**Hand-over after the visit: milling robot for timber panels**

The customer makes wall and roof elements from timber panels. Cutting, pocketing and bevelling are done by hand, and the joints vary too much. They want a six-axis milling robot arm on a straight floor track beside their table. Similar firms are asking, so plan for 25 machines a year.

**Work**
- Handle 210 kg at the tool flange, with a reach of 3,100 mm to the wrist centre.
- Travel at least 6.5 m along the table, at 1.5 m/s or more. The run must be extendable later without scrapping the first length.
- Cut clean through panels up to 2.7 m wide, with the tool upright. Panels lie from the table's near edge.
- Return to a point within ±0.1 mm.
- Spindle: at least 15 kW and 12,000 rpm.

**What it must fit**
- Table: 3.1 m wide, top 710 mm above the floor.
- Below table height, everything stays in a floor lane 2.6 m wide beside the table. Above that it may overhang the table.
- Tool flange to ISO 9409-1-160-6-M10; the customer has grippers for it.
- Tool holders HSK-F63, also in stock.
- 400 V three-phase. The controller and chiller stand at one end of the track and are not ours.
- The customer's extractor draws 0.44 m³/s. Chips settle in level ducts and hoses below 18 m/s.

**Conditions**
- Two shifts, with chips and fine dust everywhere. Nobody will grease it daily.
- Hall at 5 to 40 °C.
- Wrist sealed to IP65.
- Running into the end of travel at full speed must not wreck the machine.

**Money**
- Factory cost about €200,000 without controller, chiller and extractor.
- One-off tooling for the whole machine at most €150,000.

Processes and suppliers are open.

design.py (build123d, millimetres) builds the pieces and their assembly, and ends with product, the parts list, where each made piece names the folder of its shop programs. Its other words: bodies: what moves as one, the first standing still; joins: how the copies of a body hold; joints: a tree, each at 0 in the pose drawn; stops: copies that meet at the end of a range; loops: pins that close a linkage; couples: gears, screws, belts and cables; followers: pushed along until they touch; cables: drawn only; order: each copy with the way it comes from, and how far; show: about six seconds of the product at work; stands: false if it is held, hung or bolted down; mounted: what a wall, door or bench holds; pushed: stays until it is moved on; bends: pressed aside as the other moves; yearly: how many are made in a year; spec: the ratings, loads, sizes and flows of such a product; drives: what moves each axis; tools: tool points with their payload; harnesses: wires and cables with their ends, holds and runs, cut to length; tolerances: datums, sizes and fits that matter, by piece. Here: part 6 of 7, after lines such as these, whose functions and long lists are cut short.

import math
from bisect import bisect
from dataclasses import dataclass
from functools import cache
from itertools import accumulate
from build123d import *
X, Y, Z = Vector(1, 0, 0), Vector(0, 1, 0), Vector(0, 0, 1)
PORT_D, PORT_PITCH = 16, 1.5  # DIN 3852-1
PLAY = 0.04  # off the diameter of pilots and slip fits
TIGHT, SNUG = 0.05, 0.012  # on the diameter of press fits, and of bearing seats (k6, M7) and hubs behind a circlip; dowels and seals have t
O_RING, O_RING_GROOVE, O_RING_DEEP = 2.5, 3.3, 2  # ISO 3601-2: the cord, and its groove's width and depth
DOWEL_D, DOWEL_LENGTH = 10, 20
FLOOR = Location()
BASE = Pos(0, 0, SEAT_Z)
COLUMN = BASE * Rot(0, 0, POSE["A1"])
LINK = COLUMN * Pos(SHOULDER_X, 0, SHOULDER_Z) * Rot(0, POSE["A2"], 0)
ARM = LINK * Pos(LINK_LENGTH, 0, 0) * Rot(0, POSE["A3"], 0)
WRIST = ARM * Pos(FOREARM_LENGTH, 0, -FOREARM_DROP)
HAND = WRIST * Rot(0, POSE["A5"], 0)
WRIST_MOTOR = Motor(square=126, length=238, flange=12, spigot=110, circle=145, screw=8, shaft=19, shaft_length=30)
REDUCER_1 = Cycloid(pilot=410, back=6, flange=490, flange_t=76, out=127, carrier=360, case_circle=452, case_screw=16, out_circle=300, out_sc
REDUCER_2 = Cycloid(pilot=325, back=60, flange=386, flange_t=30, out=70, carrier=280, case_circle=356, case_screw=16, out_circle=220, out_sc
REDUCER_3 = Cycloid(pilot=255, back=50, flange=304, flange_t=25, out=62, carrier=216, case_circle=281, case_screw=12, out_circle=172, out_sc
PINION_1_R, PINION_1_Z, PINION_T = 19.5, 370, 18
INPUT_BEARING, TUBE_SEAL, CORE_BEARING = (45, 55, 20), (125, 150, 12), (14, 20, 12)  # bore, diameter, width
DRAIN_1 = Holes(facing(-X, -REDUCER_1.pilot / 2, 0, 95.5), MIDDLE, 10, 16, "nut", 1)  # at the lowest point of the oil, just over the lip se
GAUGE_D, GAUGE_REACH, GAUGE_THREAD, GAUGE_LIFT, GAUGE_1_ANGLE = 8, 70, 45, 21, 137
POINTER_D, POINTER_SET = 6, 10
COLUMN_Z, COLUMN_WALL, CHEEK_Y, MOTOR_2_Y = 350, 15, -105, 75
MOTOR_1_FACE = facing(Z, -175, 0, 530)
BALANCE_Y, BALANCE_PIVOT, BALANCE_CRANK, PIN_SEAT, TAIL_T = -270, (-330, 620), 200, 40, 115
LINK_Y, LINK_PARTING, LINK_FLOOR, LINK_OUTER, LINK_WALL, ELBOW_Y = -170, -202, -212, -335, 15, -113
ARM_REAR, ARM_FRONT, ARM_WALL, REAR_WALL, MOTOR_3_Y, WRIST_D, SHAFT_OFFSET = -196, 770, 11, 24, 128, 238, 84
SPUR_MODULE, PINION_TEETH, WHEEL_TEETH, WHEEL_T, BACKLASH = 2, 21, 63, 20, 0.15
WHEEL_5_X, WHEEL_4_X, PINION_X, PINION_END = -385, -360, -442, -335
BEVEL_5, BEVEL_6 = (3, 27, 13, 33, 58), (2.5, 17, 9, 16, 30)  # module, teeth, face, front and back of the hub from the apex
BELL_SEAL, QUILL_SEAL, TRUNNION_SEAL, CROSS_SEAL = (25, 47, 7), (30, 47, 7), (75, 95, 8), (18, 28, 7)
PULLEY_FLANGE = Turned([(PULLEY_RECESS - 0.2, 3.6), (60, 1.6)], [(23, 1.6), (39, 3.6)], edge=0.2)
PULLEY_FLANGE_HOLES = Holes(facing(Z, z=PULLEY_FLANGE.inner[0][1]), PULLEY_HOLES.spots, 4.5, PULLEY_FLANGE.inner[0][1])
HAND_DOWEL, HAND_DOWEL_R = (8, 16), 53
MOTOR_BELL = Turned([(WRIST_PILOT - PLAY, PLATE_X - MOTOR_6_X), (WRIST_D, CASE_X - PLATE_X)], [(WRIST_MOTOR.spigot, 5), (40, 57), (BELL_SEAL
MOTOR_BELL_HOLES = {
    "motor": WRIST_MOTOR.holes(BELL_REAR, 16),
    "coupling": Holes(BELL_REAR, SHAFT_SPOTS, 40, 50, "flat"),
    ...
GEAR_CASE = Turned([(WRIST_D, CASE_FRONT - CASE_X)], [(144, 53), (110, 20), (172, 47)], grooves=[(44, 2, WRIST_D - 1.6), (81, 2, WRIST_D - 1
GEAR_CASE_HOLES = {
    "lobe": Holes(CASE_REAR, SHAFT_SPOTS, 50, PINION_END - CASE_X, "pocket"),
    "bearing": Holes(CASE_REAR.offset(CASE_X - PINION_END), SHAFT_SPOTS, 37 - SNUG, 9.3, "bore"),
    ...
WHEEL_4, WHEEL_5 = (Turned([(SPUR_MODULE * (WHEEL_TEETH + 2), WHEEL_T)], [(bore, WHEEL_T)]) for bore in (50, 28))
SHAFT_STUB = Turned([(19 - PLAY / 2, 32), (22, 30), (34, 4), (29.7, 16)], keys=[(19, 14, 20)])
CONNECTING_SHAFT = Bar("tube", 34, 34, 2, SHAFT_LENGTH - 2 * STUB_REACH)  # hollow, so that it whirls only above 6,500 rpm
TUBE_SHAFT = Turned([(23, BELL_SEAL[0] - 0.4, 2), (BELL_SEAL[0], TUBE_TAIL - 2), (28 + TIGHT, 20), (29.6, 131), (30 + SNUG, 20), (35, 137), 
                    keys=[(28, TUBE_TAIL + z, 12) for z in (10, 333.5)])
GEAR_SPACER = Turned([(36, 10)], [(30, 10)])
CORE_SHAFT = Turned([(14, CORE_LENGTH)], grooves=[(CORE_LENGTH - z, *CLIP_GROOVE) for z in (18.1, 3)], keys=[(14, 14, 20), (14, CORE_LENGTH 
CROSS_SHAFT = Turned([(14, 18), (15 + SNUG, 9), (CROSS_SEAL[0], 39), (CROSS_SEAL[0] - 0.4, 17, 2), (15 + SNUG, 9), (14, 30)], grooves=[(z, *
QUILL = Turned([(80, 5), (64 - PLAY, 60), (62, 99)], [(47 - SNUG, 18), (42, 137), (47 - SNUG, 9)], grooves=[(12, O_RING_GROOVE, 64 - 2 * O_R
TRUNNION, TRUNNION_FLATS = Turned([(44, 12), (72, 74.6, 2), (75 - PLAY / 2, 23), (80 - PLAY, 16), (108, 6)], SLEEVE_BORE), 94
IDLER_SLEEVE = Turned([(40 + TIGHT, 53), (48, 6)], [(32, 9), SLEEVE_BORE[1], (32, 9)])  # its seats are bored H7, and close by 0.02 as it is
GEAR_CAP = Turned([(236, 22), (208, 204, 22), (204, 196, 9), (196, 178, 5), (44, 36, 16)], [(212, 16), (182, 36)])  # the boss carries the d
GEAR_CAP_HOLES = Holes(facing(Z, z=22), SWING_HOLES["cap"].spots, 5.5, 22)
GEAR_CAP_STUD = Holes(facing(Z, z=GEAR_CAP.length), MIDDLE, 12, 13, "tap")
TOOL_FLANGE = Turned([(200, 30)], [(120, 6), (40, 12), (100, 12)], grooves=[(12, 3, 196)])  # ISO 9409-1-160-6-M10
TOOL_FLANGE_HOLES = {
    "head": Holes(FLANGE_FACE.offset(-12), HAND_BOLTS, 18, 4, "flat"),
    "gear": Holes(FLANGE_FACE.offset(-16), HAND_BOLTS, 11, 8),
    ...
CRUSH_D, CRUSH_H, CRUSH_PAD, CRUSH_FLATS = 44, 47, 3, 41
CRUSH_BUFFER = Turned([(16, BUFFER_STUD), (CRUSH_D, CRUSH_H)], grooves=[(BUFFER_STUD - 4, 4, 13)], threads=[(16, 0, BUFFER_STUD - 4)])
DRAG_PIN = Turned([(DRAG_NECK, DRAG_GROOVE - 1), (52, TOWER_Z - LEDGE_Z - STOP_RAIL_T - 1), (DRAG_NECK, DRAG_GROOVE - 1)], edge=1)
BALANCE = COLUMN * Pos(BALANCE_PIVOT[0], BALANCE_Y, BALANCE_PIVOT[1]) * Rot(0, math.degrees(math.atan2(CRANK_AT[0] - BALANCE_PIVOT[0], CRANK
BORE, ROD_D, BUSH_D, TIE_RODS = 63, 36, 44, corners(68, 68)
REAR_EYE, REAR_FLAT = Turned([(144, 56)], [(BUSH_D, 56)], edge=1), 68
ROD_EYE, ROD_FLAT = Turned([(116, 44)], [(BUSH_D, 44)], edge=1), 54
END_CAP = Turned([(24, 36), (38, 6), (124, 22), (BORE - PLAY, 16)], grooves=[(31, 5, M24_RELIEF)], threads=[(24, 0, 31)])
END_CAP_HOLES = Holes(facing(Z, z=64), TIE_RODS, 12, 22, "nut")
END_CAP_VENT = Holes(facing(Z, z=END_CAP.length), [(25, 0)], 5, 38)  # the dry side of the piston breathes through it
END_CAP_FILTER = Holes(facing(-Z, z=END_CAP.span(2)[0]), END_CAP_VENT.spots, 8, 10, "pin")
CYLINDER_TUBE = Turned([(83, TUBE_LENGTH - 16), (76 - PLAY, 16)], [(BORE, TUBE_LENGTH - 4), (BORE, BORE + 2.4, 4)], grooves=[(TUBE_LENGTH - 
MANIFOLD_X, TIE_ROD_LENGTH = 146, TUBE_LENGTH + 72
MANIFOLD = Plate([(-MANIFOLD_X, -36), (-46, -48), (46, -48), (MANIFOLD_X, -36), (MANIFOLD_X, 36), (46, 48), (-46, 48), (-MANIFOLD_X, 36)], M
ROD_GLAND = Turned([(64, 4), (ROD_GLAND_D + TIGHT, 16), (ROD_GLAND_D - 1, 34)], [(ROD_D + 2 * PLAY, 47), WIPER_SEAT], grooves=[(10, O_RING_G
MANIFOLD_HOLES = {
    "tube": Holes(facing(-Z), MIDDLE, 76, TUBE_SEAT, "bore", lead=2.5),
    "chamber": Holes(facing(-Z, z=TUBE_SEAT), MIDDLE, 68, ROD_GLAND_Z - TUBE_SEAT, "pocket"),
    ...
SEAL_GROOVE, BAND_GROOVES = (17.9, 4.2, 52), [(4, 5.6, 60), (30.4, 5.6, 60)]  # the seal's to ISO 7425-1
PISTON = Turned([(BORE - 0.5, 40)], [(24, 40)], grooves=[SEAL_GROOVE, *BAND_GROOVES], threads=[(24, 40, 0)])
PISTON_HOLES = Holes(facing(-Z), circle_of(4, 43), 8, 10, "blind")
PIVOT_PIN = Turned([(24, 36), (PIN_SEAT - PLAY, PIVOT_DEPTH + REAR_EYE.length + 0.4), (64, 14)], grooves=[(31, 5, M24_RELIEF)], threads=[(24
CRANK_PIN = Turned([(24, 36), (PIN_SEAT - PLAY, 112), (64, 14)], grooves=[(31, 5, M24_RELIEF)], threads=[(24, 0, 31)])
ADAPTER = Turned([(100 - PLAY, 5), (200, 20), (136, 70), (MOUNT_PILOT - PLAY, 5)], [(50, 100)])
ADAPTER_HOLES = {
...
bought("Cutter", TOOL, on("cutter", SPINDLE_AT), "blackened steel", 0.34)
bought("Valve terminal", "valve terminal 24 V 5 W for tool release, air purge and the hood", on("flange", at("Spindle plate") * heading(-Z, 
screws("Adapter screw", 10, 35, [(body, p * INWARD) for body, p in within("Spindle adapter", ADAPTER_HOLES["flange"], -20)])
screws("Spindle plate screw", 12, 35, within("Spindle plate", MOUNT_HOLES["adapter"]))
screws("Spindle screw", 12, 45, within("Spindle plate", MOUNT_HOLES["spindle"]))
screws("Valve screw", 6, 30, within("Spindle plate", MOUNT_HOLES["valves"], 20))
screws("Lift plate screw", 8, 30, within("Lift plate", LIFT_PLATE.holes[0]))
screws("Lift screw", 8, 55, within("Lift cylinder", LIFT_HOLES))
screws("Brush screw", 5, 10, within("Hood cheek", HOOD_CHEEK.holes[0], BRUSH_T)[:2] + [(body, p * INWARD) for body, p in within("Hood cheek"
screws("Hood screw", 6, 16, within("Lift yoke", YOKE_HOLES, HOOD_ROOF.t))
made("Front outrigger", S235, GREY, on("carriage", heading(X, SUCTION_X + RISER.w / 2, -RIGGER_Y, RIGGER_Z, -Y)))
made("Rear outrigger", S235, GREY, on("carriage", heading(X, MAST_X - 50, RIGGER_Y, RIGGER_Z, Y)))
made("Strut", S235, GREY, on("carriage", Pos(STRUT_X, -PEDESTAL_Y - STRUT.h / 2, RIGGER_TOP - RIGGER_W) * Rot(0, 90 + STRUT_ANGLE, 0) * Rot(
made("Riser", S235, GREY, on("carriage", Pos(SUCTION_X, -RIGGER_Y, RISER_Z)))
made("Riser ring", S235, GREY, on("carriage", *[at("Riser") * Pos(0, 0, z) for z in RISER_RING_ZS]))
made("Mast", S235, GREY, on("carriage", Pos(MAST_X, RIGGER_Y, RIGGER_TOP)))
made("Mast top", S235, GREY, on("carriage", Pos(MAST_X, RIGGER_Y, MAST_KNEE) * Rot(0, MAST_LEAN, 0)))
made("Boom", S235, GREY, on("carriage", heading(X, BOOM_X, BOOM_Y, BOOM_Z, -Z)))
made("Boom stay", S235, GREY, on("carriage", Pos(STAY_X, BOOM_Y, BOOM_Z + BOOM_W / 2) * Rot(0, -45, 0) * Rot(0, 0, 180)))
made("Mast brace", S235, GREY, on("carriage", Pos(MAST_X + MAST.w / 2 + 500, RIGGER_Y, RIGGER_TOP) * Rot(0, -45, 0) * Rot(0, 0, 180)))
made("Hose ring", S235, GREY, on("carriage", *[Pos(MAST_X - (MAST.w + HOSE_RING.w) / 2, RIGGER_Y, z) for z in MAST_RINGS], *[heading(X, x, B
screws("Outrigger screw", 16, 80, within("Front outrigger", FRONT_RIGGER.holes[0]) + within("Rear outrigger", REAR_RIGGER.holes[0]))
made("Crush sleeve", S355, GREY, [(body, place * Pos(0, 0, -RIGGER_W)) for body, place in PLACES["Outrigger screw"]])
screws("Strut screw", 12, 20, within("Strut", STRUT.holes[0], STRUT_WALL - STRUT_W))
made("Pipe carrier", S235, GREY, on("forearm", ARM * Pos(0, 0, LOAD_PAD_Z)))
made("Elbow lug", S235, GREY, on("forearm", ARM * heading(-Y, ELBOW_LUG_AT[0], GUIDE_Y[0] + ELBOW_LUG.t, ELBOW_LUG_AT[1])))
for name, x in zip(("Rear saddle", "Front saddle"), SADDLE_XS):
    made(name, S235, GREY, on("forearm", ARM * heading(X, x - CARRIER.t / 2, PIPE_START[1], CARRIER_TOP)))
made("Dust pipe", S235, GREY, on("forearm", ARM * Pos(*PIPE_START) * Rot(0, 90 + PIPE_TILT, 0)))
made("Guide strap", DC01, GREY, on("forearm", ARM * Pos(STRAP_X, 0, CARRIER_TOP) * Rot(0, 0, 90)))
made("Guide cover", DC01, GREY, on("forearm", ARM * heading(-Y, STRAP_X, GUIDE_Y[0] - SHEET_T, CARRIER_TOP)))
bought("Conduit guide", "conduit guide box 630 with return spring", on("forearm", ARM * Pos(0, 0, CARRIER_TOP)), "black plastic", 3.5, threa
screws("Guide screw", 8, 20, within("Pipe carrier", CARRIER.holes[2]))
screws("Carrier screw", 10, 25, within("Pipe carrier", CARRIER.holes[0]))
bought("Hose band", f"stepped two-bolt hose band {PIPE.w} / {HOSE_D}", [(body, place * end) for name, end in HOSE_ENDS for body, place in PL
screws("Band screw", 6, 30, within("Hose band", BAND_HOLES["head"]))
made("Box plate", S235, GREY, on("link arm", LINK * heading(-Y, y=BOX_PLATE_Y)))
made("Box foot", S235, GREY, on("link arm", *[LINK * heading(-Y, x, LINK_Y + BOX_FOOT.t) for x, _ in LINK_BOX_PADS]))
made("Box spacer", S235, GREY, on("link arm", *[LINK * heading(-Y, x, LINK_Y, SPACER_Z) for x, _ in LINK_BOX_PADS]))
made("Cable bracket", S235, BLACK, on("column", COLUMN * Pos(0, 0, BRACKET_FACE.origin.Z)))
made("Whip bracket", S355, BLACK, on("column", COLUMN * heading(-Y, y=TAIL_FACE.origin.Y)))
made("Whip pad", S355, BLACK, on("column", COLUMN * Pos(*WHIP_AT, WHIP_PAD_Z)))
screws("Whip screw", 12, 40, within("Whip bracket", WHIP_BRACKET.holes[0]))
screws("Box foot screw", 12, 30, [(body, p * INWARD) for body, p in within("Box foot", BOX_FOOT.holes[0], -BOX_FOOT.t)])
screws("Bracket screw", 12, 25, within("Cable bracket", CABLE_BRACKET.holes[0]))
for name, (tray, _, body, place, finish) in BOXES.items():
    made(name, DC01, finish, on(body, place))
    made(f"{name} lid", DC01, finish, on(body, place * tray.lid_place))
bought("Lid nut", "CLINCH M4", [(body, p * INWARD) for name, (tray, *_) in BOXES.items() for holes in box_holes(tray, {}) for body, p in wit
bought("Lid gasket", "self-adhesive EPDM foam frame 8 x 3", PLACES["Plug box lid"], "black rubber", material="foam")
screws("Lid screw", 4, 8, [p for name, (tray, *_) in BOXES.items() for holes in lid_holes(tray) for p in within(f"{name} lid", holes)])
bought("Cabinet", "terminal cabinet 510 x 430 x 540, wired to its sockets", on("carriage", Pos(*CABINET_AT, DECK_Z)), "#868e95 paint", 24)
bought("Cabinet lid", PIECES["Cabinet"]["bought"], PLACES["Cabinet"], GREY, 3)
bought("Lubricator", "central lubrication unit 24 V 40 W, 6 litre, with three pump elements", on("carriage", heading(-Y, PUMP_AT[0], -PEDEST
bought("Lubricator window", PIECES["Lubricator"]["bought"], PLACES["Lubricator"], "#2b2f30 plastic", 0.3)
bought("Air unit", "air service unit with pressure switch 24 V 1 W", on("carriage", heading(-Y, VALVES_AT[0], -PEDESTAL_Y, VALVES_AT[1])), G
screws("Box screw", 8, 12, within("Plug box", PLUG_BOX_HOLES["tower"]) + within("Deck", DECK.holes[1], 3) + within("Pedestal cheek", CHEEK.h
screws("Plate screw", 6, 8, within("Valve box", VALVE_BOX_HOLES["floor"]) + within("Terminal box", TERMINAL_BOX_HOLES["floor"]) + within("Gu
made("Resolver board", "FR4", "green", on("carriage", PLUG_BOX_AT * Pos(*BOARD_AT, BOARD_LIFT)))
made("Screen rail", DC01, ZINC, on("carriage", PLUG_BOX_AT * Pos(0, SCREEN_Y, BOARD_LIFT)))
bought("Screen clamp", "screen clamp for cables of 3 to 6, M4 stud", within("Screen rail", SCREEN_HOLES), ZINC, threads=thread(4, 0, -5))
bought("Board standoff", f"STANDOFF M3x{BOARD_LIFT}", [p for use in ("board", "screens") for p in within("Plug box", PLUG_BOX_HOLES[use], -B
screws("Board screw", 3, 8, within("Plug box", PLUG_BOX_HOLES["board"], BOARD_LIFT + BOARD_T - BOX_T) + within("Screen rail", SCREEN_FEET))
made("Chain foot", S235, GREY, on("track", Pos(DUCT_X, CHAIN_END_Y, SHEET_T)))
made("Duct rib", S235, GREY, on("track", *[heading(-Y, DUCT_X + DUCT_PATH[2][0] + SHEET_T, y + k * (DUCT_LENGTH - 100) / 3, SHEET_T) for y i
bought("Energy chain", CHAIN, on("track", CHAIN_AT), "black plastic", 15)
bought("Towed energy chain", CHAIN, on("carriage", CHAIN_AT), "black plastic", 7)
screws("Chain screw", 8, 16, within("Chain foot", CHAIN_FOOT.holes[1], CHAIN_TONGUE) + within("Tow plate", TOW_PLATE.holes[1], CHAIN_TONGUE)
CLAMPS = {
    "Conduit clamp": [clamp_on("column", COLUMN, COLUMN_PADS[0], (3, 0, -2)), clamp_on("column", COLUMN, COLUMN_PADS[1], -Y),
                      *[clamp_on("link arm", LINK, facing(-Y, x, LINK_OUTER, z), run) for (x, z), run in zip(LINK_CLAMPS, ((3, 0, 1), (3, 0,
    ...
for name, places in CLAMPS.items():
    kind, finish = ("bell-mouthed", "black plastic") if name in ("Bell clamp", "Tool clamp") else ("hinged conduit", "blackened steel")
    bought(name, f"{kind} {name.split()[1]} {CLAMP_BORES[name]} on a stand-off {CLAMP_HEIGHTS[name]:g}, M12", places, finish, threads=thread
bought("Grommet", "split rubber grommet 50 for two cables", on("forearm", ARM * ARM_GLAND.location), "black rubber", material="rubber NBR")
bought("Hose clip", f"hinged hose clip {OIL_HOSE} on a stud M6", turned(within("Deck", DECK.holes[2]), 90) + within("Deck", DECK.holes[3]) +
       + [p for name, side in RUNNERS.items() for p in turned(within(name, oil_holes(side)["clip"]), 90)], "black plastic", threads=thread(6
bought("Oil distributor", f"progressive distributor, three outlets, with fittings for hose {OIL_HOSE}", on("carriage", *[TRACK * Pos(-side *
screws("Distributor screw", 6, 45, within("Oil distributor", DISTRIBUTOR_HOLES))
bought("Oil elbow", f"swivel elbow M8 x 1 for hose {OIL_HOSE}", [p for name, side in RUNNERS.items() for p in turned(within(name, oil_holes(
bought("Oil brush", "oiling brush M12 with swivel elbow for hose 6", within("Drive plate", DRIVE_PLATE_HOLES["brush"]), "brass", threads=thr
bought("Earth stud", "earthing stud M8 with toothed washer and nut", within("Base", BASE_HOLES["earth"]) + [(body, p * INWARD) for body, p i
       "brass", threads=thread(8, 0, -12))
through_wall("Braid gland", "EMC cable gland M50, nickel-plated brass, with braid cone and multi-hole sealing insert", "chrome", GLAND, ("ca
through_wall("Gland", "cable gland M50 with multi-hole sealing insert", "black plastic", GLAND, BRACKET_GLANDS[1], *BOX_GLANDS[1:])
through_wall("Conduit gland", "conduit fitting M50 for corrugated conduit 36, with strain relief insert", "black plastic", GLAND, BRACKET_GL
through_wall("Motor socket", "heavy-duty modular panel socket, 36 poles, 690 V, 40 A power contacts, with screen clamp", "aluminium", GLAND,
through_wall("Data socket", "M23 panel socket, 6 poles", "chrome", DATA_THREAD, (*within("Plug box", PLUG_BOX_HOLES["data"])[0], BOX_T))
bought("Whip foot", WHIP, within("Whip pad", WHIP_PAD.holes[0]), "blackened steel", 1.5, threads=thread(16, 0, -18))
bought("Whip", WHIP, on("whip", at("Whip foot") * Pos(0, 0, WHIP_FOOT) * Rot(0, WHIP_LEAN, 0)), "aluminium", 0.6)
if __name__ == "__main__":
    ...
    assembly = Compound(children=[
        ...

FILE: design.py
        *laid("Wrist motor rotor", make_motor_rotor(WRIST_MOTOR)),  # Wrist motor rotor
        *laid("Wrist motor brake", make_motor_brake(WRIST_MOTOR)),  # Wrist motor brake
        *laid("Wrist motor resolver", make_motor_resolver(WRIST_MOTOR)),  # Wrist motor resolver
        *laid("Wrist motor screw"),  # Wrist motor screw
        *laid("A1 reducer case", make_reducer_case(REDUCER_1)),  # A1 reducer case
        *laid("A1 reducer carrier", make_reducer_carrier(REDUCER_1)),  # A1 reducer carrier
        *laid("A1 reducer disc", make_cycloid_disc(REDUCER_1, 1)),  # A1 reducer disc
        *laid("A1 reducer rear disc", make_cycloid_disc(REDUCER_1, -1)),  # A1 reducer rear disc
        *laid("A1 reducer crank", make_reducer_crank(REDUCER_1)),  # A1 reducer crank
        *laid("A1 reducer main bearing", make_main_bearing(REDUCER_1)),  # A1 reducer main bearing
        *laid("A1 reducer lip seal", make_lip_seal(REDUCER_1)),  # A1 reducer lip seal
        *laid("A1 reducer input gear", make_input_gear(2 * PINION_1_R, MOTOR_1_FACE.origin.Z - PINION_1_Z, 0, INPUT_BEARING[0])),  # A1 reducer input gear
        *laid("A1 case screw"),  # A1 case screw
        *laid("A1 output screw"),  # A1 output screw
        *laid("A2 reducer case", make_reducer_case(REDUCER_2)),  # A2 reducer case
        *laid("A2 reducer carrier", make_reducer_carrier(REDUCER_2)),  # A2 reducer carrier
        *laid("A2 reducer disc", make_cycloid_disc(REDUCER_2, 1)),  # A2 reducer disc
        *laid("A2 reducer rear disc", make_cycloid_disc(REDUCER_2, -1)),  # A2 reducer rear disc
        *laid("A2 reducer crank", make_reducer_crank(REDUCER_2)),  # A2 reducer crank
        *laid("A2 reducer main bearing", make_main_bearing(REDUCER_2)),  # A2 reducer main bearing
        *laid("A2 reducer lip seal", make_lip_seal(REDUCER_2)),  # A2 reducer lip seal
        *laid("A2 reducer input gear", make_input_gear(REDUCER_2.sun, MOTOR_2_Y - CHEEK_Y - REDUCER_2.back + 5, 13)),  # A2 reducer input gear
        *laid("A2 case screw"),  # A2 case screw
        *laid("A2 output screw"),  # A2 output screw
        *laid("A3 reducer case", make_reducer_case(REDUCER_3)),  # A3 reducer case
        *laid("A3 reducer carrier", make_reducer_carrier(REDUCER_3)),  # A3 reducer carrier
        *laid("A3 reducer disc", make_cycloid_disc(REDUCER_3, 1)),  # A3 reducer disc
        *laid("A3 reducer rear disc", make_cycloid_disc(REDUCER_3, -1)),  # A3 reducer rear disc
        *laid("A3 reducer crank", make_reducer_crank(REDUCER_3)),  # A3 reducer crank
        *laid("A3 reducer main bearing", make_main_bearing(REDUCER_3)),  # A3 reducer main bearing
        *laid("A3 reducer lip seal", make_lip_seal(REDUCER_3)),  # A3 reducer lip seal
        *laid("A3 reducer input gear", make_input_gear(REDUCER_3.sun, MOTOR_3_Y - ELBOW_Y - REDUCER_3.back + 5, 13)),  # A3 reducer input gear

        *laid("A3 case screw"),  # A3 case screw
        *laid("A3 output screw"),  # A3 output screw
        *laid("A1 reducer centre gear", make_centre_gear()),  # A1 reducer centre gear
        *laid("Input gear screw", make_dog_screw()),  # Input gear screw
        *laid("Input seal", make_ring(30, 42, 0, 7)),  # Input seal
        *laid("Input bearing", make_ring(*INPUT_BEARING[:2], 0, INPUT_BEARING[2])),  # Input bearing
        *laid("Tube seal", make_ring(*TUBE_SEAL[:2], 0, TUBE_SEAL[2])),  # Tube seal
        *laid("Core plug", make_core_plug()),  # Core plug
        *laid("Dowel", make_rod(DOWEL_D, 0, DOWEL_LENGTH)),  # Dowel
        *laid("Axis buffer", make_buffer()),  # Axis buffer
        *laid("Crush buffer", make_pin(CRUSH_BUFFER, CRUSH_FLATS)),  # Crush buffer
        *laid("Buffer pad", make_rod(40, 0, CRUSH_PAD)),  # Buffer pad
        *laid("Stop rail", make_stop_rail()),  # Stop rail
        *laid("Stop rail screw"),  # Stop rail screw
        *laid("Stop rail dowel", make_rod(20, 0, 40)),  # Stop rail dowel
        *laid("Stop plate", make_stop_plate()),  # Stop plate
        *laid("Stop plate screw"),  # Stop plate screw
        *laid("Gauge cartridge", make_gauge_cartridge(GAUGE_REACH)),  # Gauge cartridge
        *laid("Track gauge cartridge", make_gauge_cartridge(TRACK_REACH)),  # Track gauge cartridge
        *laid("Drag pin", make_turned(DRAG_PIN)),  # Drag pin
        *laid("Rear eye", make_eye(REAR_EYE, REAR_FLAT)),  # Rear eye
        *laid("End cap", make_turned(END_CAP, END_CAP_HOLES, END_CAP_VENT, END_CAP_FILTER)),  # End cap
        *laid("Cylinder tube", make_turned(CYLINDER_TUBE)),  # Cylinder tube
        *laid("Manifold", make_plate(MANIFOLD, *MANIFOLD_HOLES.values())),  # Manifold
        *laid("Piston", make_turned(PISTON, PISTON_HOLES)),  # Piston
        *laid("Piston rod", make_piston_rod()),  # Piston rod
        *laid("Rod eye", make_eye(ROD_EYE, ROD_FLAT)),  # Rod eye
        *laid("Pivot pin", make_pin(PIVOT_PIN)),  # Pivot pin
        *laid("Crank pin", make_pin(CRANK_PIN)),  # Crank pin
        *laid("Eye bush", make_ring(PIN_SEAT, BUSH_D + TIGHT, -20, 20)),  # Eye bush
        *laid("Rod gland", make_turned(ROD_GLAND)),  # Rod gland
        *laid("Gland O-ring", make_o_ring(ROD_GLAND.grooves[0][2], O_RING)),  # Gland O-ring
        *laid("Rod seal", make_rod_seal()),  # Rod seal
        *laid("Rod wiper", make_wiper()),  # Rod wiper
        *laid("Cylinder seal", make_o_ring(71, 3)),  # Cylinder seal
        *laid("Piston seal", make_ring(SEAL_GROOVE[2], BORE + 1.4, 0.6, SEAL_GROOVE[1] - 0.6)),  # Piston seal
        *laid("Guide band", make_ring(BAND_GROOVES[0][2], BORE - 0.06, 0.05, BAND_GROOVES[0][1] - 0.05)),  # Guide band
        *laid("Vent filter", make_rod(END_CAP_FILTER.d + TIGHT, -END_CAP_FILTER.depth, 0)),  # Vent filter
        *laid("Sealing washer", make_ring(24.7, 32, 0, 2)),  # Sealing washer
        *laid("Tie rod", make_rod(12, -TIE_ROD_LENGTH, 0)),  # Tie rod
        *laid("Tie rod nut", make_nut(12, 10.8)),  # Tie rod nut
        *laid("Accumulator", make_accumulator()),  # Accumulator
        *laid("Pressure gauge", make_gauge()),  # Pressure gauge
        *laid("Charging valve", make_charging_valve()),  # Charging valve
        *laid("Motor bell", make_turned(MOTOR_BELL, *MOTOR_BELL_HOLES.values())),  # Motor bell
        *laid("Gear case", make_turned(GEAR_CASE, *GEAR_CASE_HOLES.values())),  # Gear case
        *laid("Screw plug", make_plug()),  # Screw plug
        *laid("Taper plug", make_taper_plug(PORT_D, 10)),  # Taper plug
        *laid("Drain plug", make_taper_plug(DRAIN_1.d, 8)),  # Drain plug
        *laid("Key hole plug", make_taper_plug(DRAIN_1.d, 8)),  # Key hole plug
        *laid("Wrist screw"),  # Wrist screw
        *laid("Gear case screw"),  # Gear case screw
        *laid("Gear case pin", make_rod(8, 0, 20)),  # Gear case pin
        *laid("Case diamond pin", make_diamond_pin(8)),  # Case diamond pin
        *laid("Connecting shaft", make_bar(CONNECTING_SHAFT)),  # Connecting shaft
        *laid("Shaft stub", make_turned(SHAFT_STUB)),  # Shaft stub
        *laid("A4 pinion shaft", make_pinion_shaft(WHEEL_4_X)),  # A4 pinion shaft
        *laid("A5 pinion shaft", make_pinion_shaft(WHEEL_5_X)),  # A5 pinion shaft
        *laid("Shaft coupling", make_coupling(19)),  # Shaft coupling
        *laid("Core coupling", make_coupling(14)),  # Core coupling
        *laid("Set screw", make_set_screw()),  # Set screw
        *laid("Pinion bearing outer ring", make_bearing(20, 37, 9, "outer")),  # Pinion bearing outer ring
        *laid("Pinion bearing inner ring", make_bearing(20, 37, 9, "inner")),  # Pinion bearing inner ring
        *laid("Pinion seal", make_ring(19, 32, 0, 7)),  # Pinion seal
        *laid("A4 wheel", make_wheel(WHEEL_4, SPUR_MODULE, WHEEL_TEETH)),  # A4 wheel
        *laid("A5 wheel", make_wheel(WHEEL_5, SPUR_MODULE, WHEEL_TEETH)),  # A5 wheel
        *laid("Tube shaft", make_turned(TUBE_SHAFT)),  # Tube shaft
        *laid("Core shaft", make_turned(CORE_SHAFT)),  # Core shaft
        *laid("Gear spacer", make_turned(GEAR_SPACER)),  # Gear spacer
        *laid("Quill", make_turned(QUILL)),  # Quill
        *laid("Quill bearing outer ring", make_bearing(30, 47, 9, "outer")),  # Quill bearing outer ring
        *laid("Quill bearing inner ring", make_bearing(30, 47, 9, "inner")),  # Quill bearing inner ring
        *laid("Quill seal", make_shaft_seal(*QUILL_SEAL)),  # Quill seal
        *laid("Quill O-ring", make_o_ring(QUILL.grooves[0][2], O_RING)),  # Quill O-ring
        *laid("Bell seal", make_shaft_seal(*BELL_SEAL)),  # Bell seal
        *laid("Core bearing", make_ring(CORE_BEARING[0] + PLAY, CORE_BEARING[1] + SNUG, 0, CORE_BEARING[2])),  # Core bearing
        *laid("A4 reducer case", make_wrist_reducer(4, "case")),  # A4 reducer case
        *laid("A4 reducer output", make_wrist_reducer(4, "output")),  # A4 reducer output
        *laid("A4 reducer input", make_wrist_reducer(4, "input")),  # A4 reducer input
        *laid("A4 case screw"),  # A4 case screw
        *laid("A5 reducer case", make_wrist_reducer(5, "case")),  # A5 reducer case
        *laid("A5 reducer output", make_wrist_reducer(5, "output")),  # A5 reducer output
        *laid("A5 reducer input", make_wrist_reducer(5, "input")),  # A5 reducer input
        *laid("A5 case screw"),  # A5 case screw
        *laid("A6 reducer case", make_wrist_reducer(6, "case")),  # A6 reducer case
        *laid("A6 reducer output", make_wrist_reducer(6, "output")),  # A6 reducer output
        *laid("A6 reducer input", make_wrist_reducer(6, "input")),  # A6 reducer input
        *laid("A6 case screw"),  # A6 case screw
        *laid("A5 reducer cover", make_reducer_cover()),  # A5 reducer cover
        *laid("A6 reducer cap", make_rod(22, 0, 7)),  # A6 reducer cap
        *laid("A4 output screw"),  # A4 output screw
        *laid("A5 output screw"),  # A5 output screw
        *laid("Large bevel gear", make_bevel_gear(BEVEL_5, 28, TIGHT / 2)),  # Large bevel gear
        *laid("Small bevel gear", make_bevel_gear(BEVEL_6, 14, SNUG)),  # Small bevel gear
        *laid("Trunnion", make_trunnion()),  # Trunnion
        *laid("Idler sleeve", make_turned(IDLER_SLEEVE)),  # Idler sleeve
        *laid("Cross shaft", make_turned(CROSS_SHAFT)),  # Cross shaft
        *laid("Trunnion screw"),  # Trunnion screw
        *laid("Support bearing outer ring", make_bearing(75, 95, 10, "outer")),  # Support bearing outer ring
        *laid("Support bearing inner ring", make_bearing(75, 95, 10, "inner")),  # Support bearing inner ring
        *laid("Trunnion seal", make_shaft_seal(TRUNNION.outer[2][0], *TRUNNION_SEAL[1:])),  # Trunnion seal
        *laid("Cross seal", make_shaft_seal(*CROSS_SEAL)),  # Cross seal
        *laid("Cross bearing outer ring", make_ring(21, 32, 0, 9)),  # Cross bearing outer ring
        *laid("Cross bearing inner ring", make_ring(15, 20.4, 0, 9)),  # Cross bearing inner ring
        *laid("Pulley", make_pulley()),  # Pulley
        *laid("Pulley flange", make_turned(PULLEY_FLANGE, PULLEY_FLANGE_HOLES)),  # Pulley flange
        *laid("Pulley screw"),  # Pulley screw
        *laid("Belt", make_belt()),  # Belt
        *laid("Roller hub", make_roller_hub()),  # Roller hub
        *laid("Tension roller", make_roller()),  # Tension roller
        *laid("Roller screw"),  # Roller screw
        *laid("Key 6x6x20", make_key(19, 20)),  # Key 6x6x20
        *laid("Key 5x5x20", make_key(14, 20)),  # Key 5x5x20
        *laid("Key 5x5x12", make_key(14, 12)),  # Key 5x5x12
        *laid("Shim", make_ring(14.1, 20, 0, 1)),  # Shim
        *laid("Circlip", make_circlip()),  # Circlip
        *laid("Cover gasket", make_cover_gasket()),  # Cover gasket
        *laid("Side cover", make_side_cover()),  # Side cover
        *laid("Gear cap", make_turned(GEAR_CAP, GEAR_CAP_HOLES, GEAR_CAP_STUD)),  # Gear cap
        *laid("Side cover screw"),  # Side cover screw
        *laid("Gear cap screw"),  # Gear cap screw
        *laid("Tool flange", make_turned(TOOL_FLANGE, *TOOL_FLANGE_HOLES.values())),  # Tool flange
        *laid("A6 output screw"),  # A6 output screw
        *laid("A6 output dowel", make_rod(HAND_DOWEL[0], 0, HAND_DOWEL[1])),  # A6 output dowel
        *laid("Pointer", make_rod(POINTER_D, 0, 45)),  # Pointer
        *laid("Short pointer", make_rod(POINTER_D, 0, 20)),  # Short pointer
        *laid("Spindle adapter", make_turned(ADAPTER, *ADAPTER_HOLES.values())),  # Spindle adapter
        *laid("Spindle plate", make_plate(MOUNT, *MOUNT_HOLES.values())),  # Spindle plate
        *laid("Lift plate", make_plate(LIFT_PLATE)),  # Lift plate
        *laid("Lift cylinder", make_lift_cylinder()),  # Lift cylinder
        *laid("Lift yoke", make_lift_yoke()),  # Lift yoke
        *laid("Hood roof", make_plate(HOOD_ROOF)),  # Hood roof
        *laid("Hood shoe", make_channel(HOOD_PATH, HOOD_T, HOOD_W, HOOD_DRAIN)),  # Hood shoe
        *laid("Hood cheek", make_plate(HOOD_CHEEK)),  # Hood cheek
        *laid("Hood baffle", make_plate(HOOD_BAFFLE)),  # Hood baffle
        *laid("Hood pipe", make_bar(HOOD_PIPE)),  # Hood pipe
        *laid("Hood brush", make_hood_brush()),  # Hood brush
        *laid("Flange pin", make_rod(DOWEL_D, 0, DOWEL_LENGTH)),  # Flange pin
        *laid("Flange diamond pin", make_diamond_pin(DOWEL_D)),  # Flange diamond pin
        *laid("Spindle", make_spindle_housing()),  # Spindle
        *laid("Spindle stator", make_ring(84, 136, -180, 80)),  # Spindle stator
        *laid("Spindle rotor", make_spindle_rotor()),  # Spindle rotor
        *laid("Tool holder", make_tool_holder()),  # Tool holder
        *laid("Cutter", make_cutter()),  # Cutter
        *laid("Valve terminal", make_valve_terminal()),  # Valve terminal
        *laid("Adapter screw"),  # Adapter screw
        *laid("Spindle plate screw"),  # Spindle plate screw
        *laid("Spindle screw"),  # Spindle screw
        *laid("Valve screw"),  # Valve screw
        *laid("Lift plate screw"),  # Lift plate screw
        *laid("Lift screw"),  # Lift screw
        *laid("Brush screw"),  # Brush screw
        *laid("Hood screw"),  # Hood screw
        *laid("Front outrigger", make_bar(FRONT_RIGGER)),  # Front outrigger
        *laid("Rear outrigger", make_bar(REAR_RIGGER)),  # Rear outrigger
        *laid("Strut", make_bar(STRUT)),  # Strut
        *laid("Riser", make_bar(RISER)),  # Riser
        *laid("Riser ring", make_plate(RISER_RING)),  # Riser ring
        *laid("Mast", make_bar(MAST)),  # Mast
        *laid("Mast top", make_bar(MAST_TOP)),  # Mast top
        *laid("Boom", make_bar(BOOM)),  # Boom
        *laid("Boom stay", make_bar(BOOM_STAY)),  # Boom stay
        *laid("Mast brace", make_bar(MAST_BRACE)),  # Mast brace
        *laid("Hose ring", make_bar(HOSE_RING)),  # Hose ring
        *laid("Outrigger screw"),  # Outrigger screw
        *laid("Strut screw"),  # Strut screw
        *laid("Crush sleeve", make_turned(CRUSH_SLEEVE)),  # Crush sleeve
        *laid("Pipe carrier", make_plate(CARRIER)),  # Pipe carrier
        *laid("Elbow lug", make_plate(ELBOW_LUG)),  # Elbow lug
        *laid("Rear saddle", make_plate(saddle(SADDLE_XS[0]))),  # Rear saddle
        *laid("Front saddle", make_plate(saddle(SADDLE_XS[1]))),  # Front saddle
        *laid("Dust pipe", make_bar(PIPE)),  # Dust pipe
        *laid("Guide strap", make_channel(STRAP_PATH, SHEET_T, STRAP_W, STRAP_HOLES)),  # Guide strap
        *laid("Guide cover", make_plate(GUIDE_COVER)),  # Guide cover
        *laid("Conduit guide", make_conduit_guide()),  # Conduit guide
        *laid("Guide screw"),  # Guide screw
        *laid("Carrier screw"),  # Carrier screw
        *laid("Hose band", make_hose_band()),  # Hose band
        *laid("Band screw"),  # Band screw
        *laid("Box plate", make_plate(BOX_PLATE)),  # Box plate
        *laid("Box foot", make_plate(BOX_FOOT)),  # Box foot
        *laid("Box spacer", make_bar(BOX_SPACER)),  # Box spacer
        *laid("Cable bracket", make_plate(CABLE_BRACKET)),  # Cable bracket
        *laid("Whip bracket", make_plate(WHIP_BRACKET)),  # Whip bracket
        *laid("Whip pad", make_plate(WHIP_PAD)),  # Whip pad
        *laid("Whip screw"),  # Whip screw
        *laid("Box foot screw"),  # Box foot screw
        *laid("Bracket screw"),  # Bracket screw
        *laid("Plug box", make_box(PLUG_BOX, PLUG_BOX_HOLES)),  # Plug box
        *laid("Plug box lid", make_lid(PLUG_BOX)),  # Plug box lid
        *laid("Valve box", make_box(VALVE_BOX, VALVE_BOX_HOLES)),  # Valve box
        *laid("Valve box lid", make_lid(VALVE_BOX)),  # Valve box lid
        *laid("Terminal box", make_box(TERMINAL_BOX, TERMINAL_BOX_HOLES)),  # Terminal box
        *laid("Terminal box lid", make_lid(TERMINAL_BOX)),  # Terminal box lid
        *laid("Lid nut", make_clinch_nut(4)),  # Lid nut
        *laid("Lid gasket", make_lid_gasket()),  # Lid gasket
        *laid("Lid screw"),  # Lid screw
        *laid("Cabinet", make_cabinet()),  # Cabinet
        *laid("Cabinet lid", make_cabinet_lid()),  # Cabinet lid
        *laid("Lubricator", make_lubricator()),  # Lubricator
        *laid("Lubricator window", make_lubricator_window()),  # Lubricator window
        *laid("Air unit", make_air_unit()),  # Air unit
        *laid("Box screw"),  # Box screw
        *laid("Plate screw"),  # Plate screw
        *laid("Resolver board", make_resolver_board()),  # Resolver board
        *laid("Screen rail", make_channel(SCREEN_PATH, SUPPORT_T, SCREEN_W, SCREEN_HOLES, SCREEN_FEET)),  # Screen rail
        *laid("Screen clamp", make_screen_clamp()),  # Screen clamp
        *laid("Board standoff", make_ring(3, 4.2, 0, BOARD_LIFT)),  # Board standoff
        *laid("Board screw"),  # Board screw
        *laid("Chain foot", make_plate(CHAIN_FOOT)),  # Chain foot
        *laid("Duct rib", make_plate(DUCT_RIB)),  # Duct rib
        *laid("Energy chain", make_energy_chain(-1, CHAIN_END_Y)),  # Energy chain
        *laid("Towed energy chain", make_energy_chain(1, TOW_Y)),  # Towed energy chain
        *laid("Chain screw"),  # Chain screw
        *laid("Conduit clamp", make_clamp("Conduit clamp")),  # Conduit clamp
        *laid("Bell clamp", make_bell_clamp("Bell clamp")),  # Bell clamp
        *laid("Tool clamp", make_bell_clamp("Tool clamp")),  # Tool clamp
        *laid("Chain clamp", make_clamp("Chain clamp")),  # Chain clamp
        *laid("Feed clamp", make_clamp("Feed clamp")),  # Feed clamp
        *laid("Elbow clamp", make_clamp("Elbow clamp")),  # Elbow clamp
        *laid("Axis clamp", make_clamp("Axis clamp")),  # Axis clamp
        *laid("Guide ring", make_clamp("Guide ring")),  # Guide ring
        *laid("Grommet", make_grommet()),  # Grommet
        *laid("Hose clip", make_hose_clip()),  # Hose clip
        *laid("Oil distributor", make_distributor()),  # Oil distributor
        *laid("Distributor screw"),  # Distributor screw
        *laid("Oil elbow", make_oil_elbow()),  # Oil elbow
        *laid("Oil brush", make_oil_brush()),  # Oil brush
        *laid("Earth stud", make_earth_stud()),  # Earth stud
        *laid("Gland", make_gland(GLAND_BORE)),  # Gland
        *laid("Gland nut", make_lock_nut(GLAND)),  # Gland nut
        *laid("Conduit gland", make_conduit_gland()),  # Conduit gland
        *laid("Conduit gland nut", make_lock_nut(GLAND)),  # Conduit gland nut
        *laid("Braid gland", make_gland(BRAID_BORE)),  # Braid gland
        *laid("Braid gland nut", make_lock_nut(GLAND)),  # Braid gland nut
        *laid("Motor socket", make_motor_socket()),  # Motor socket
        *laid("Motor socket nut", make_lock_nut(GLAND)),  # Motor socket nut
        *laid("Data socket", make_data_socket()),  # Data socket
        *laid("Data socket nut", make_lock_nut(DATA_THREAD)),  # Data socket nut
        *laid("Whip foot", make_whip_foot()),  # Whip foot
        *laid("Whip", make_whip()),  # Whip
    ])

# ================================================================ how it goes together and moves
def of(name, *numbers):
    return [f"{name}-{k}" for k in numbers or range(1, len(PLACES[name]) + 1)]


def batch(k, size):
    return range(k * size + 1, (k + 1) * size + 1)


def point(frame, *p):
    return [round(v, 3) for v in (frame * Pos(*p or (0, 0, 0))).position]


def along(frame, way):
    return [round(v, 6) for v in (frame * Pos(way)).position - frame.position]


def put(name, way, travel, *numbers):
    """A step for each copy, which comes from way in its own frame."""
    return [{"put": [copy], "from": along(at(name, int(copy.rpartition("-")[2])), way), "travel": travel} for copy in of(name, *numbers)]


def put_all(copies, frame, way, travel):
    return [{"put": copies, "from": along(frame, way), "travel": travel}]


def put_round(copy, frame, *moves):
    return [{"put": [copy], "path": [along(frame, move) for move in moves]}]


def screw_in(name, *numbers):
    """One step for all that point the same way."""
    ways = {}
    for step in put(name, Z, 0, *numbers):
        ways.setdefault(tuple(round(v, 5) for v in step["from"]), []).extend(step["put"])
    return [{"put": copies, "from": list(way), "travel": SCREWS.get(name, (0, 24))[1] + 2} for way, copies in ways.items()]


def screw_each(name, *numbers):
    return put(name, Z, SCREWS[name][1] + 2, *numbers)


def put_bearing(name, k, way, travel):
    return put_all(of(f"{name} outer ring", k) + of(f"{name} inner ring", k), at(f"{name} outer ring", k), way, travel)


def put_through(name, *numbers):
    return put(name, Z, 16, *numbers) + put(f"{name} nut", -Z, 20, *numbers)


def unit_of(name, *numbers):
    return [copy for part, piece in PIECES.items() if piece.get("bought") == PIECES[name]["bought"] for copy in of(part, *numbers)]


def put_motor(size, k, gear=None):
    place = at(f"{size} motor", k)
    motor = put_all(unit_of(f"{size} motor", k), place, -Z, 70)
    return (group(f"motor with {gear}", motor + put(gear, Z, 65) + screw_in("Input gear screw", k - 1), place, -Z, 230) if gear else motor) + screw_in(f"{size} motor screw", *batch(k - 1, 4))


def put_reducer(axis, way, travel):
    return put_all([copy for copy in unit_of(f"A{axis} reducer case") if "input gear" not in copy], at(f"A{axis} reducer case"), way, travel) + screw_in(f"A{axis} case screw")


def group(name, steps, frame, way, travel):
    return [{"group": name, "steps": steps}, *put_all([f"@{name}"], frame, way, travel)]


def bed(k):
    supports = [step for n in batch(k, 4) for step in group(f"support {n}", put("Cover support", Z, 10, n) + put("Cover nut", Z, 10, *batch(n - 1, 2)), FLOOR, Z, 50)]
    return group(f"bed {k + 1}", put("Sleeper", Z, 50, batch(k, 4)[0]) + put("Bed beam", -Y, 50, *batch(k, 2)) + put("Sleeper", -Z, 50, *batch(k, 4)[1:]) + put("Bed flange", Z, 50, *batch(k, 2))
                 + put("Rail strip", Z, 50, *batch(k, 2)) + supports + screw_in("Levelling screw", *batch(k, 8)) + (put("Bed dowel", Z, 20, *batch(k, 2)) if k + 1 < BEDS else []), FLOOR, Y, 100)


def end_stop(k):
    pair = batch(k, 2)
    return group(f"end stop {k + 1}", put("End plate", Z, 10, k + 1) + put("Shock absorber", -Z, ABSORBER_STROKE + 80, *pair) + put("Absorber nut", Z, ABSORBER_STROKE + 50, *pair)
                 + put("Absorber nut", -Z, ABSORBER_STROKE + 100, *[n + 4 for n in pair]), at("End plate", k + 1), Z, ABSORBER_STROKE + 100)


def duct(k):
    return group(f"duct {k + 1}", put("Cable duct", Z, 10, k + 1) + put("Duct rib", -Z, DUCT_LENGTH, *batch(k, 4)), FLOOR, -X, 400)


def belt_shaft(k, sleeve):
    return (put("Cross shaft", Z, 10, k) + put_bearing("Cross bearing", k, -Z, 30) + put(sleeve, Z, 100) + put("Cross seal", Z, 55, k) + put_bearing("Cross bearing", k + 2, Z, 45)
            + put("Shim", -Z, 22, k) + put("Shim", Z, 34, k + 2) + put("Key 5x5x12", X, 10, k + 1) + put("Key 5x5x20", X, 10, k + 1))


def pinion(k):
    return group(f"pinion {k + 3}", put(f"A{k + 3} pinion shaft", Z, 10) + put_bearing("Pinion bearing", k, -Z, 60) + put_bearing("Pinion bearing", k + 2, Z, 15), WRIST, X, 70)


def drive_line(k):
    """The connecting shaft is fixed to its motor, and goes in with it."""
    steps = (put("Connecting shaft", Z, 10, k) + put("Shaft stub", -Z, 20, k, k + 2) + put("Key 6x6x20", X, 10, k, k + 2) + put("Shaft coupling", -Z, 30, k)
             + put_all(unit_of("Wrist motor", k), WRIST, -X, 30) + screw_in("Set screw", k, k + 2))
    return group(f"shaft {k + 3}", steps, WRIST, -X, 1000) + screw_in("Wrist motor screw", *batch(k - 1, 4))


COVERED = [k for k, (_, place) in enumerate(PLACES["Rail screw"], 1) if abs(place.position.Y) < CARRIAGE_L]
RAIL_STEPS = [*put_all(of("Rail", 1) + of("Rail block", 1, 3, 5), FLOOR, Z, 100), *put_all(of("Rail", 4) + of("Rail block", 2, 4, 6), FLOOR, Z, 100),
              *put("Rail", Z, 100, 2, 3), *put("Short rail", Z, 100), *put("End rail", Z, 100)]
RAIL_SCREW_STEPS = [step for name in ("Rail screw", "Rail cap") for step in (*screw_in(name, *[k for k in range(1, len(PLACES[name]) + 1) if k not in COVERED]),
                                                                             {**screw_in(name, *COVERED)[0], "aside": {copy: [0, 2 * CARRIAGE_L, 0] for copy in of("Rail block")}})]
CARRIAGE_STEPS = (put("Deck", Z, 50) + put("Deck pad", Z, 20) + put("Deck rib", -Y, 50) + put("Portal plate", -Y, 120) + put("Side plate", -Y, 400) + put("Runner", -Z, 50) + put("Far runner", -Z, 50) + put("Tow plate", -X, 50)
                  + put("Oil elbow", Z, 10) + put("Hose clip", Z, 14, *range(1, 8)) + put("Oil distributor", Z, 20)
                  + [step for side, way in enumerate((X, -X)) for k in batch(side, 6) for step in put_round(f"Hose clip-{7 + k}", FLOOR, 40 * Z, 450 * way, -300 * Z)] + screw_in("Distributor screw"))
ROLLED = {copy: [0, 2 * CARRIAGE_L, 0] for copy in [*of("Rail block"), *of("Block screw"), *of("Track gauge cartridge"), *[copy for step in CARRIAGE_STEPS for copy in step["put"]]]}  # the carriage, still without its drive
COVER_SCREW_STEPS = [{**step, "aside": ROLLED} if abs(at("Cover screw", k).position.Y) < CARRIAGE_L else step for k, step in enumerate(put("Cover screw", Z, 12), 1)]
PEDESTAL_STEPS = put("Pedestal sole", Z, 50) + put("Pedestal web", Y, 50) + put("Pedestal cheek", Z, 50, 1) + put("Nose web", Z, 50) + put("Pedestal cheek", -Z, 50, 2) + put("Seat plate", Z, 50) + put_round("Axis clamp-1", FLOOR, 20 * X, -200 * Z, 700 * X)
TRACK_DRIVE_STEPS = put("Drive plate", Z, 10) + put_all(unit_of("Track gearbox"), FLOOR, Z, 130) + screw_each("Gearbox screw") + put("Track pinion", -Z, 70) + put("Pinion washer", Z, 10) + screw_in("Pinion screw") + put_motor("Main", 1)
BASE_STEPS = put("Base", Z, 10) + put("Dowel", Z, 12, 1) + put("Stop rail", Z, 130) + screw_in("Stop rail screw") + put("Stop rail dowel", Z, 65)
COLUMN_STEPS = (put("Rotating column", Z, 10) + put("Input bearing", Z, 75) + put("Tube seal", Z, 70) + put("Dowel", Z, 12, 2, 3) + put_reducer(1, Z, 240)
                + group("base", BASE_STEPS, BASE, -Z, 100) + screw_in("A1 output screw") + screw_in("Drain plug"))
QUILL_STEPS = (put("Tube shaft", Z, 10) + put("Core bearing", Z, 15) + put_bearing("Quill bearing", 1, -Z, 190) + put("Quill", Z, 210) + put_bearing("Quill bearing", 2, Z, 50)
               + put("Quill seal", -Z, 180) + put("Quill O-ring", Z, 160) + put("Gear spacer", Z, 40) + put("Key 5x5x12", X, 12, 5))
SWING_STEPS = (put("Swing housing", Z, 10) + group("idler", belt_shaft(2, "Idler sleeve"), HAND, -Y, 100) + put_round("Small bevel gear-3", HAND, 18 * Y, 90 * X) + put_round("Circlip-4", HAND, 8 * Y, 90 * X)
               + group("gear 6", put_all(unit_of("A6 reducer case"), HAND, X, 10) + put("Small bevel gear", -Z, 22, 4) + put("Circlip", -Z, 8, 7) + put("A6 reducer cap", Z, 12), HAND, X, 55) + screw_in("A6 case screw"))
BODY_STEPS = put("Wrist body", Z, 10) + group("quill", QUILL_STEPS, WRIST, -X, 210) + put_round("Large bevel gear-1", WRIST, 42 * X, -120 * Y) + put_bearing("Support bearing", 1, Z, 25) + put("Trunnion seal", Z, 15) + screw_in("Taper plug", 5)
CORE_STEPS = put("Core shaft", Z, 10) + put("Key 5x5x20", X, 10, 1) + put("Core coupling", -Z, 30) + screw_in("Set screw", 6)
MOTOR_6_STEPS = put_motor("Wrist", 3) + put("Set screw", Z, 100, 5) + screw_in("Key hole plug")
BELL_STEPS = put("Motor bell", Z, 10) + put("Pinion seal", Z, 25) + put("Bell seal", -Z, 12) + pinion(1) + pinion(2)
WRIST_STEPS = [
    *put("Gear case", Z, 10), *put_reducer(4, Z, 100), *put("A4 wheel", -Z, 55), *group("wrist body", BODY_STEPS, WRIST, X, 170), *screw_each("A4 output screw"),
    *put("Key 5x5x12", X, 12, 4), *put("A5 wheel", -Z, 30), *put("Gear case pin", -Z, 15), *put("Case diamond pin", Z, 15), *group("motor bell", BELL_STEPS, WRIST, -X, 400), *screw_each("Gear case screw"), *group("core shaft", CORE_STEPS, WRIST, -X, 460),
    *put_round("Circlip-1", WRIST, 24 * X, 130 * Y), *put_round("Key 5x5x12-1", WRIST, -4 * Y, 22 * X, 130 * Y), *put_round("Small bevel gear-1", WRIST, 18 * X, 130 * Y), *put_round("Circlip-2", WRIST, 10 * X, 130 * Y),
    *MOTOR_6_STEPS, *group("swing", SWING_STEPS, HAND, X, 220),
    *group("gear 5", put_all(unit_of("A5 reducer case")[:-1], HAND, Y, 10) + put("Large bevel gear", -Z, 30, 2), HAND, Y, 80), *screw_in("A5 case screw"), *screw_in("A5 output screw"), *put("A5 reducer cover", -Z, 20), *put("Gear cap", Z, 60), *screw_in("Gear cap screw"),
    *group("trunnion", belt_shaft(1, "Trunnion") + put("Small bevel gear", -Z, 22, 2) + put("Circlip", -Z, 8, 3), HAND, -Y, 110), *screw_in("Trunnion screw"),
    *put("Pulley", Z, 40), *put("Belt", Z, 40), *put_all(unit_of("Roller hub"), HAND, -Y, 40), *screw_in("Roller screw"), *put("Pulley flange", Z, 12), *screw_in("Pulley screw"),
    *put("Circlip", Z, 10, 5, 6), *put("Cover gasket", Z, 10), *put("Side cover", Z, 10), *screw_in("Side cover screw"),
    *group("flange", put("Tool flange", Z, 10) + put("Flange diamond pin", Z, 15, 1) + put("A6 output dowel", Z, 16) + put("Short pointer", Z, 12, 2), HAND, X, 20), *screw_in("A6 output screw"), *put("Pointer", Z, 12), *put("Short pointer", Z, 12, 1),
    *[step for k in (5, 6) for step in put_round(f"Key 6x6x20-{k}", at("Key 6x6x20", k), 5 * X, -50 * Z)], *put("Shaft coupling", -Z, 50, 3, 4)]
ROD_GLAND_STEPS = put("Rod gland", Z, 10) + [{"put": of("Rod seal"), "in_place": "opened"}] + put("Rod wiper", Z, 12) + put("Gland O-ring", Z, 50)  # the seal is folded, and opens in its groove
BALANCE_STEPS = (put("End cap", Z, 10) + put("Vent filter", Z, 12) + put("Rear eye", -X, 45) + put("Cylinder tube", Z, 20) + put("Cylinder seal", Z, 15)
                 + group("piston", put("Piston rod", Z, 10) + put("Sealing washer", -Z, 45) + put("Piston", -Z, 45) + put("Piston seal", -Z, 25) + [{"put": of("Guide band"), "in_place": "wound"}], BALANCE, Z, 200) + screw_in("Tie rod")
                 + group("manifold", put("Manifold", Z, 10) + group("rod gland", ROD_GLAND_STEPS, BALANCE, -Z, 90) + screw_in("Accumulator") + screw_in("Pressure gauge") + screw_in("Charging valve") + screw_in("Screw plug", 3, 4), BALANCE, Z, 600)
                 + screw_in("Tie rod nut") + put("Rod eye", -X, 40) + put("Eye bush", Z, 55))
HOOD_STEPS = (put("Hood roof", Z, 10) + put("Hood pipe", Z, 20) + put("Hood shoe", -Z, 20) + put("Hood baffle", Z, 20) + put("Hood cheek", Z, 20, 1) + put("Hood cheek", -Z, 20, 2)
              + put("Hood brush", Z, 10, 1) + put("Hood brush", -Z, 10, 2) + screw_in("Brush screw"))
MAST_STEPS = put("Rear outrigger", Z, 10) + put("Crush sleeve", Z, 70, 3, 4) + put("Mast", Z, 50) + put("Mast top", Z, 50) + put("Boom", Z, 50) + put("Boom stay", Y, 80) + put("Mast brace", Y, 80) + put("Hose ring", -X, 20, 1, 2) + put("Hose ring", -X, 20, 3, 4)
PIPE_STEPS = put("Pipe carrier", Z, 10) + put("Elbow lug", -Y, 20) + put("Rear saddle", Y, 20) + put("Front saddle", Y, 20) + put("Dust pipe", -Z, 760) + group("guide", put("Conduit guide", Z, 10) + group("strap", put("Guide strap", Z, 10) + put("Guide cover", Z, 10), ARM, Z, 130), ARM, -Y, 260) + screw_in("Guide screw")
ORDER = [
    *bed(0), *bed(1), *bed(2), *screw_in("Bed bolt", *batch(0, 16)), *screw_in("Bed nut", *batch(0, 16)), *RAIL_STEPS, *RAIL_SCREW_STEPS, *put("Rack", Z, 60), *screw_in("Rack screw"),
    *group("carriage", CARRIAGE_STEPS, FLOOR, Z, 400), *screw_in("Block screw"), *put("Track gauge cartridge", Z, 55),
    *end_stop(0), *end_stop(1), *screw_in("Bed bolt", *batch(1, 16)), *screw_in("Bed nut", *batch(1, 16)),
    *put_round("Track cover-2", FLOOR, 3 * Z, -800 * Y, 400 * Z), *put_round("Track cover-3", FLOOR, 3 * Z, 1000 * Y, 400 * Z),
    *put("Track cover", Z, 400, 1, 4, 5, 6), *COVER_SCREW_STEPS, *group("track drive", TRACK_DRIVE_STEPS, FLOOR, -X, 250), *screw_in("Drive plate screw"), *duct(0), *duct(1), *duct(2), *put("Chain foot", Z, 100), {"put": unit_of("Energy chain"), "in_place": "threaded"}, *screw_in("Chain screw"),  # the chain is fed in from the duct's open end
    *group("pedestal", PEDESTAL_STEPS, FLOOR, Z, 100), *screw_in("Pedestal screw"),
    *group("column", COLUMN_STEPS, FLOOR, Z, 100), *put("Foot washer", Z, 10), *screw_each("Foot bolt"), *put("Foot pin", Z, 55), *put_motor("Main", 2, "A1 reducer input gear"), *put_reducer(2, Z, 200), *put_motor("Main", 3, "A2 reducer input gear"),
    *screw_in("Crush buffer"), *put("Buffer pad", Z, 10), *screw_in("Axis buffer", 1, 2), *screw_in("Screw plug", 1, 2), *screw_in("Taper plug", 1, 2), *put("Core plug", Z, 20),
    *put_round("Drag pin-1", BASE, 21 * Z, 400 * Y), *put_round("Stop plate-1", BASE, 21 * Z, 500 * Y), *screw_in("Stop plate screw"), *put("Dowel", Z, 32, 7, 8), *put("Gauge cartridge", Z, GAUGE_REACH, 1),
    *group("link arm", put("Link arm", Z, 10) + put("Dowel", Z, 12, 4, 5) + put("Gauge cartridge", Z, GAUGE_REACH, 2, 3), LINK, -Y, 100), *screw_in("A2 output screw"), *put("Shoulder cover", Z, 130),
    *group("forearm", put("Forearm", Z, 10) + put("Input seal", Z, 100) + put("Dowel", Z, 12, 6) + put_reducer(3, Z, 250) + screw_in("Axis buffer", 3, 4), ARM, Y, 100), *screw_in("A3 output screw"), *put_motor("Main", 4, "A3 reducer input gear"),
    *group("wrist", WRIST_STEPS, WRIST, X, 320), *screw_each("Wrist screw"), *screw_in("Taper plug", 3, 4),
    *drive_line(1), *drive_line(2),
    *group("whip bracket", put("Whip bracket", Z, 10) + put("Whip pad", Z, 20), COLUMN, -Y, 100), *screw_in("Whip screw"),
    *group("counterbalance", BALANCE_STEPS, BALANCE, -X, 300), *put("Pivot pin", Z, 170), *put("Crank pin", Z, 155), *put("Elbow cover", Z, 90), *screw_each("Hub cover screw"),
    *group("adapter", put("Spindle adapter", Z, 10) + put("Flange diamond pin", Z, 15, 2), HAND, X, 20), *screw_in("Adapter screw"), *put("Spindle plate", Z, 20), *screw_in("Spindle plate screw"), *put("Flange pin", Z, 15),
    *put_all(unit_of("Spindle"), HAND, X, 30), *screw_in("Spindle screw"),
    *group("tool", put("Tool holder", Z, 10) + put("Cutter", -Z, 55), HAND, -Z, 30), *put("Valve terminal", Z, 20), *screw_in("Valve screw"),
    *put("Lift plate", Z, 20), *screw_in("Lift plate screw"), *put_all(unit_of("Lift cylinder"), HAND, -Y, 60), *screw_in("Lift screw"),
    *group("hood", HOOD_STEPS, HAND, -Z, 450), *screw_in("Hood screw"),
    *put("Suction duct", -X, 600, 1), *put("Suction duct", -X, 600, 2), *put("Suction duct", -X, 600, 3), *put_all(unit_of("Suction duct")[BEDS:], FLOOR, Y, 9700), *screw_in("Duct bolt"), *screw_in("Duct nut"), *group("sleeve", put("Trolley sleeve", Z, 10) + put("Sleeve clip", -Z, 25, 1) + put("Sleeve clip", Z, 25, 2), FLOOR, Z, 120),
    {"group": "outrigger", "steps": put("Front outrigger", Z, 10) + put("Crush sleeve", Z, 70, 1, 2) + put("Strut", Z, 50) + put("Riser", -X, 20) + put("Riser ring", Z, 170)}, *put_round("@outrigger", FLOOR, 60 * Z, -400 * Y),
    *group("mast", MAST_STEPS, FLOOR, Y, 100), *screw_in("Outrigger screw"), *put("Strut screw", Z, 65),
    *group("dust pipe", PIPE_STEPS, ARM, Z, 50), *[step for copy in of("Carrier screw") for step in put_round(copy, ARM, 45 * Z, 400 * Y)],
    *put("Hose band", Z, 20), *screw_in("Band screw"), *group("box bracket", put("Box plate", Z, 10) + put("Box spacer", -Z, 20) + put("Box foot", -Z, 20), LINK, Z, 300), *screw_each("Box foot screw"),
    *group("cable bracket", put("Cable bracket", Z, 10) + put_through("Gland", 1) + put_through("Conduit gland", 1), FLOOR, Z, 50), *screw_each("Bracket screw"),
    *group("valve box", put("Valve box", Z, 10) + put_through("Gland", 2) + put_through("Conduit gland", 2), LINK, -Y, 150), *group("terminal box", put("Terminal box", Z, 10) + put_through("Gland", 3) + put("Gland", Z, 16, 4) + put_round("Gland nut-4", LINK, -20 * X, -200 * Y), LINK, -Y, 150),
    *group("plug box", put("Plug box", Z, 10) + put_through("Braid gland") + put_through("Motor socket") + put_through("Data socket"), PLUG_BOX_AT, Z, 60), *put("Cabinet", Z, 600), *put_all(unit_of("Lubricator"), FLOOR, -Y, 50), *put("Air unit", Z, 50), *screw_each("Box screw"), *put("Cabinet lid", Z, 60), *screw_each("Plate screw"),
    *put("Board standoff", Z, 10), *put("Resolver board", Z, 180), *screw_in("Board screw", *batch(0, 6)), *put("Screen rail", Z, 180), *screw_in("Board screw", 7, 8), *put("Screen clamp", Z, 8), *put_all(unit_of("Whip"), FLOOR, Z, 30),
    *put("Grommet", Z, 30), *put_round("Oil brush-1", FLOOR, 77 * Z, -200 * X), *put("Earth stud", Z, 14), *[step for name in CLAMPS if name != "Axis clamp" for step in put(name, Z, 14)], *put("Lid nut", Z, 10), *group("plug box lid", put("Plug box lid", Z, 10) + put("Lid gasket", Z, 40), PLUG_BOX_AT, Z, 40),
    *put("Valve box lid", -Z, 40), *put("Terminal box lid", -Z, 40), *screw_in("Lid screw"),
    *put("Table", X, 3000), *put("Panel", X, 3000)]


def joined(kind, *rows):
    """Each row is two lists of copies, joined in turn; a shorter list repeats."""
    return [[a[k % len(a)], b[k % len(b)], kind] for a, b in rows for k in range(max(len(a), len(b)))]


def rail_under(place):
    return next(copy for name, (y0, y1) in RAIL_SPANS.items() for copy, (_, rail) in zip(of(name), PLACES[name]) for x, y, _ in [point(rail.inverse() * place)] if abs(x) < RAIL_W and y0 < y < y1)
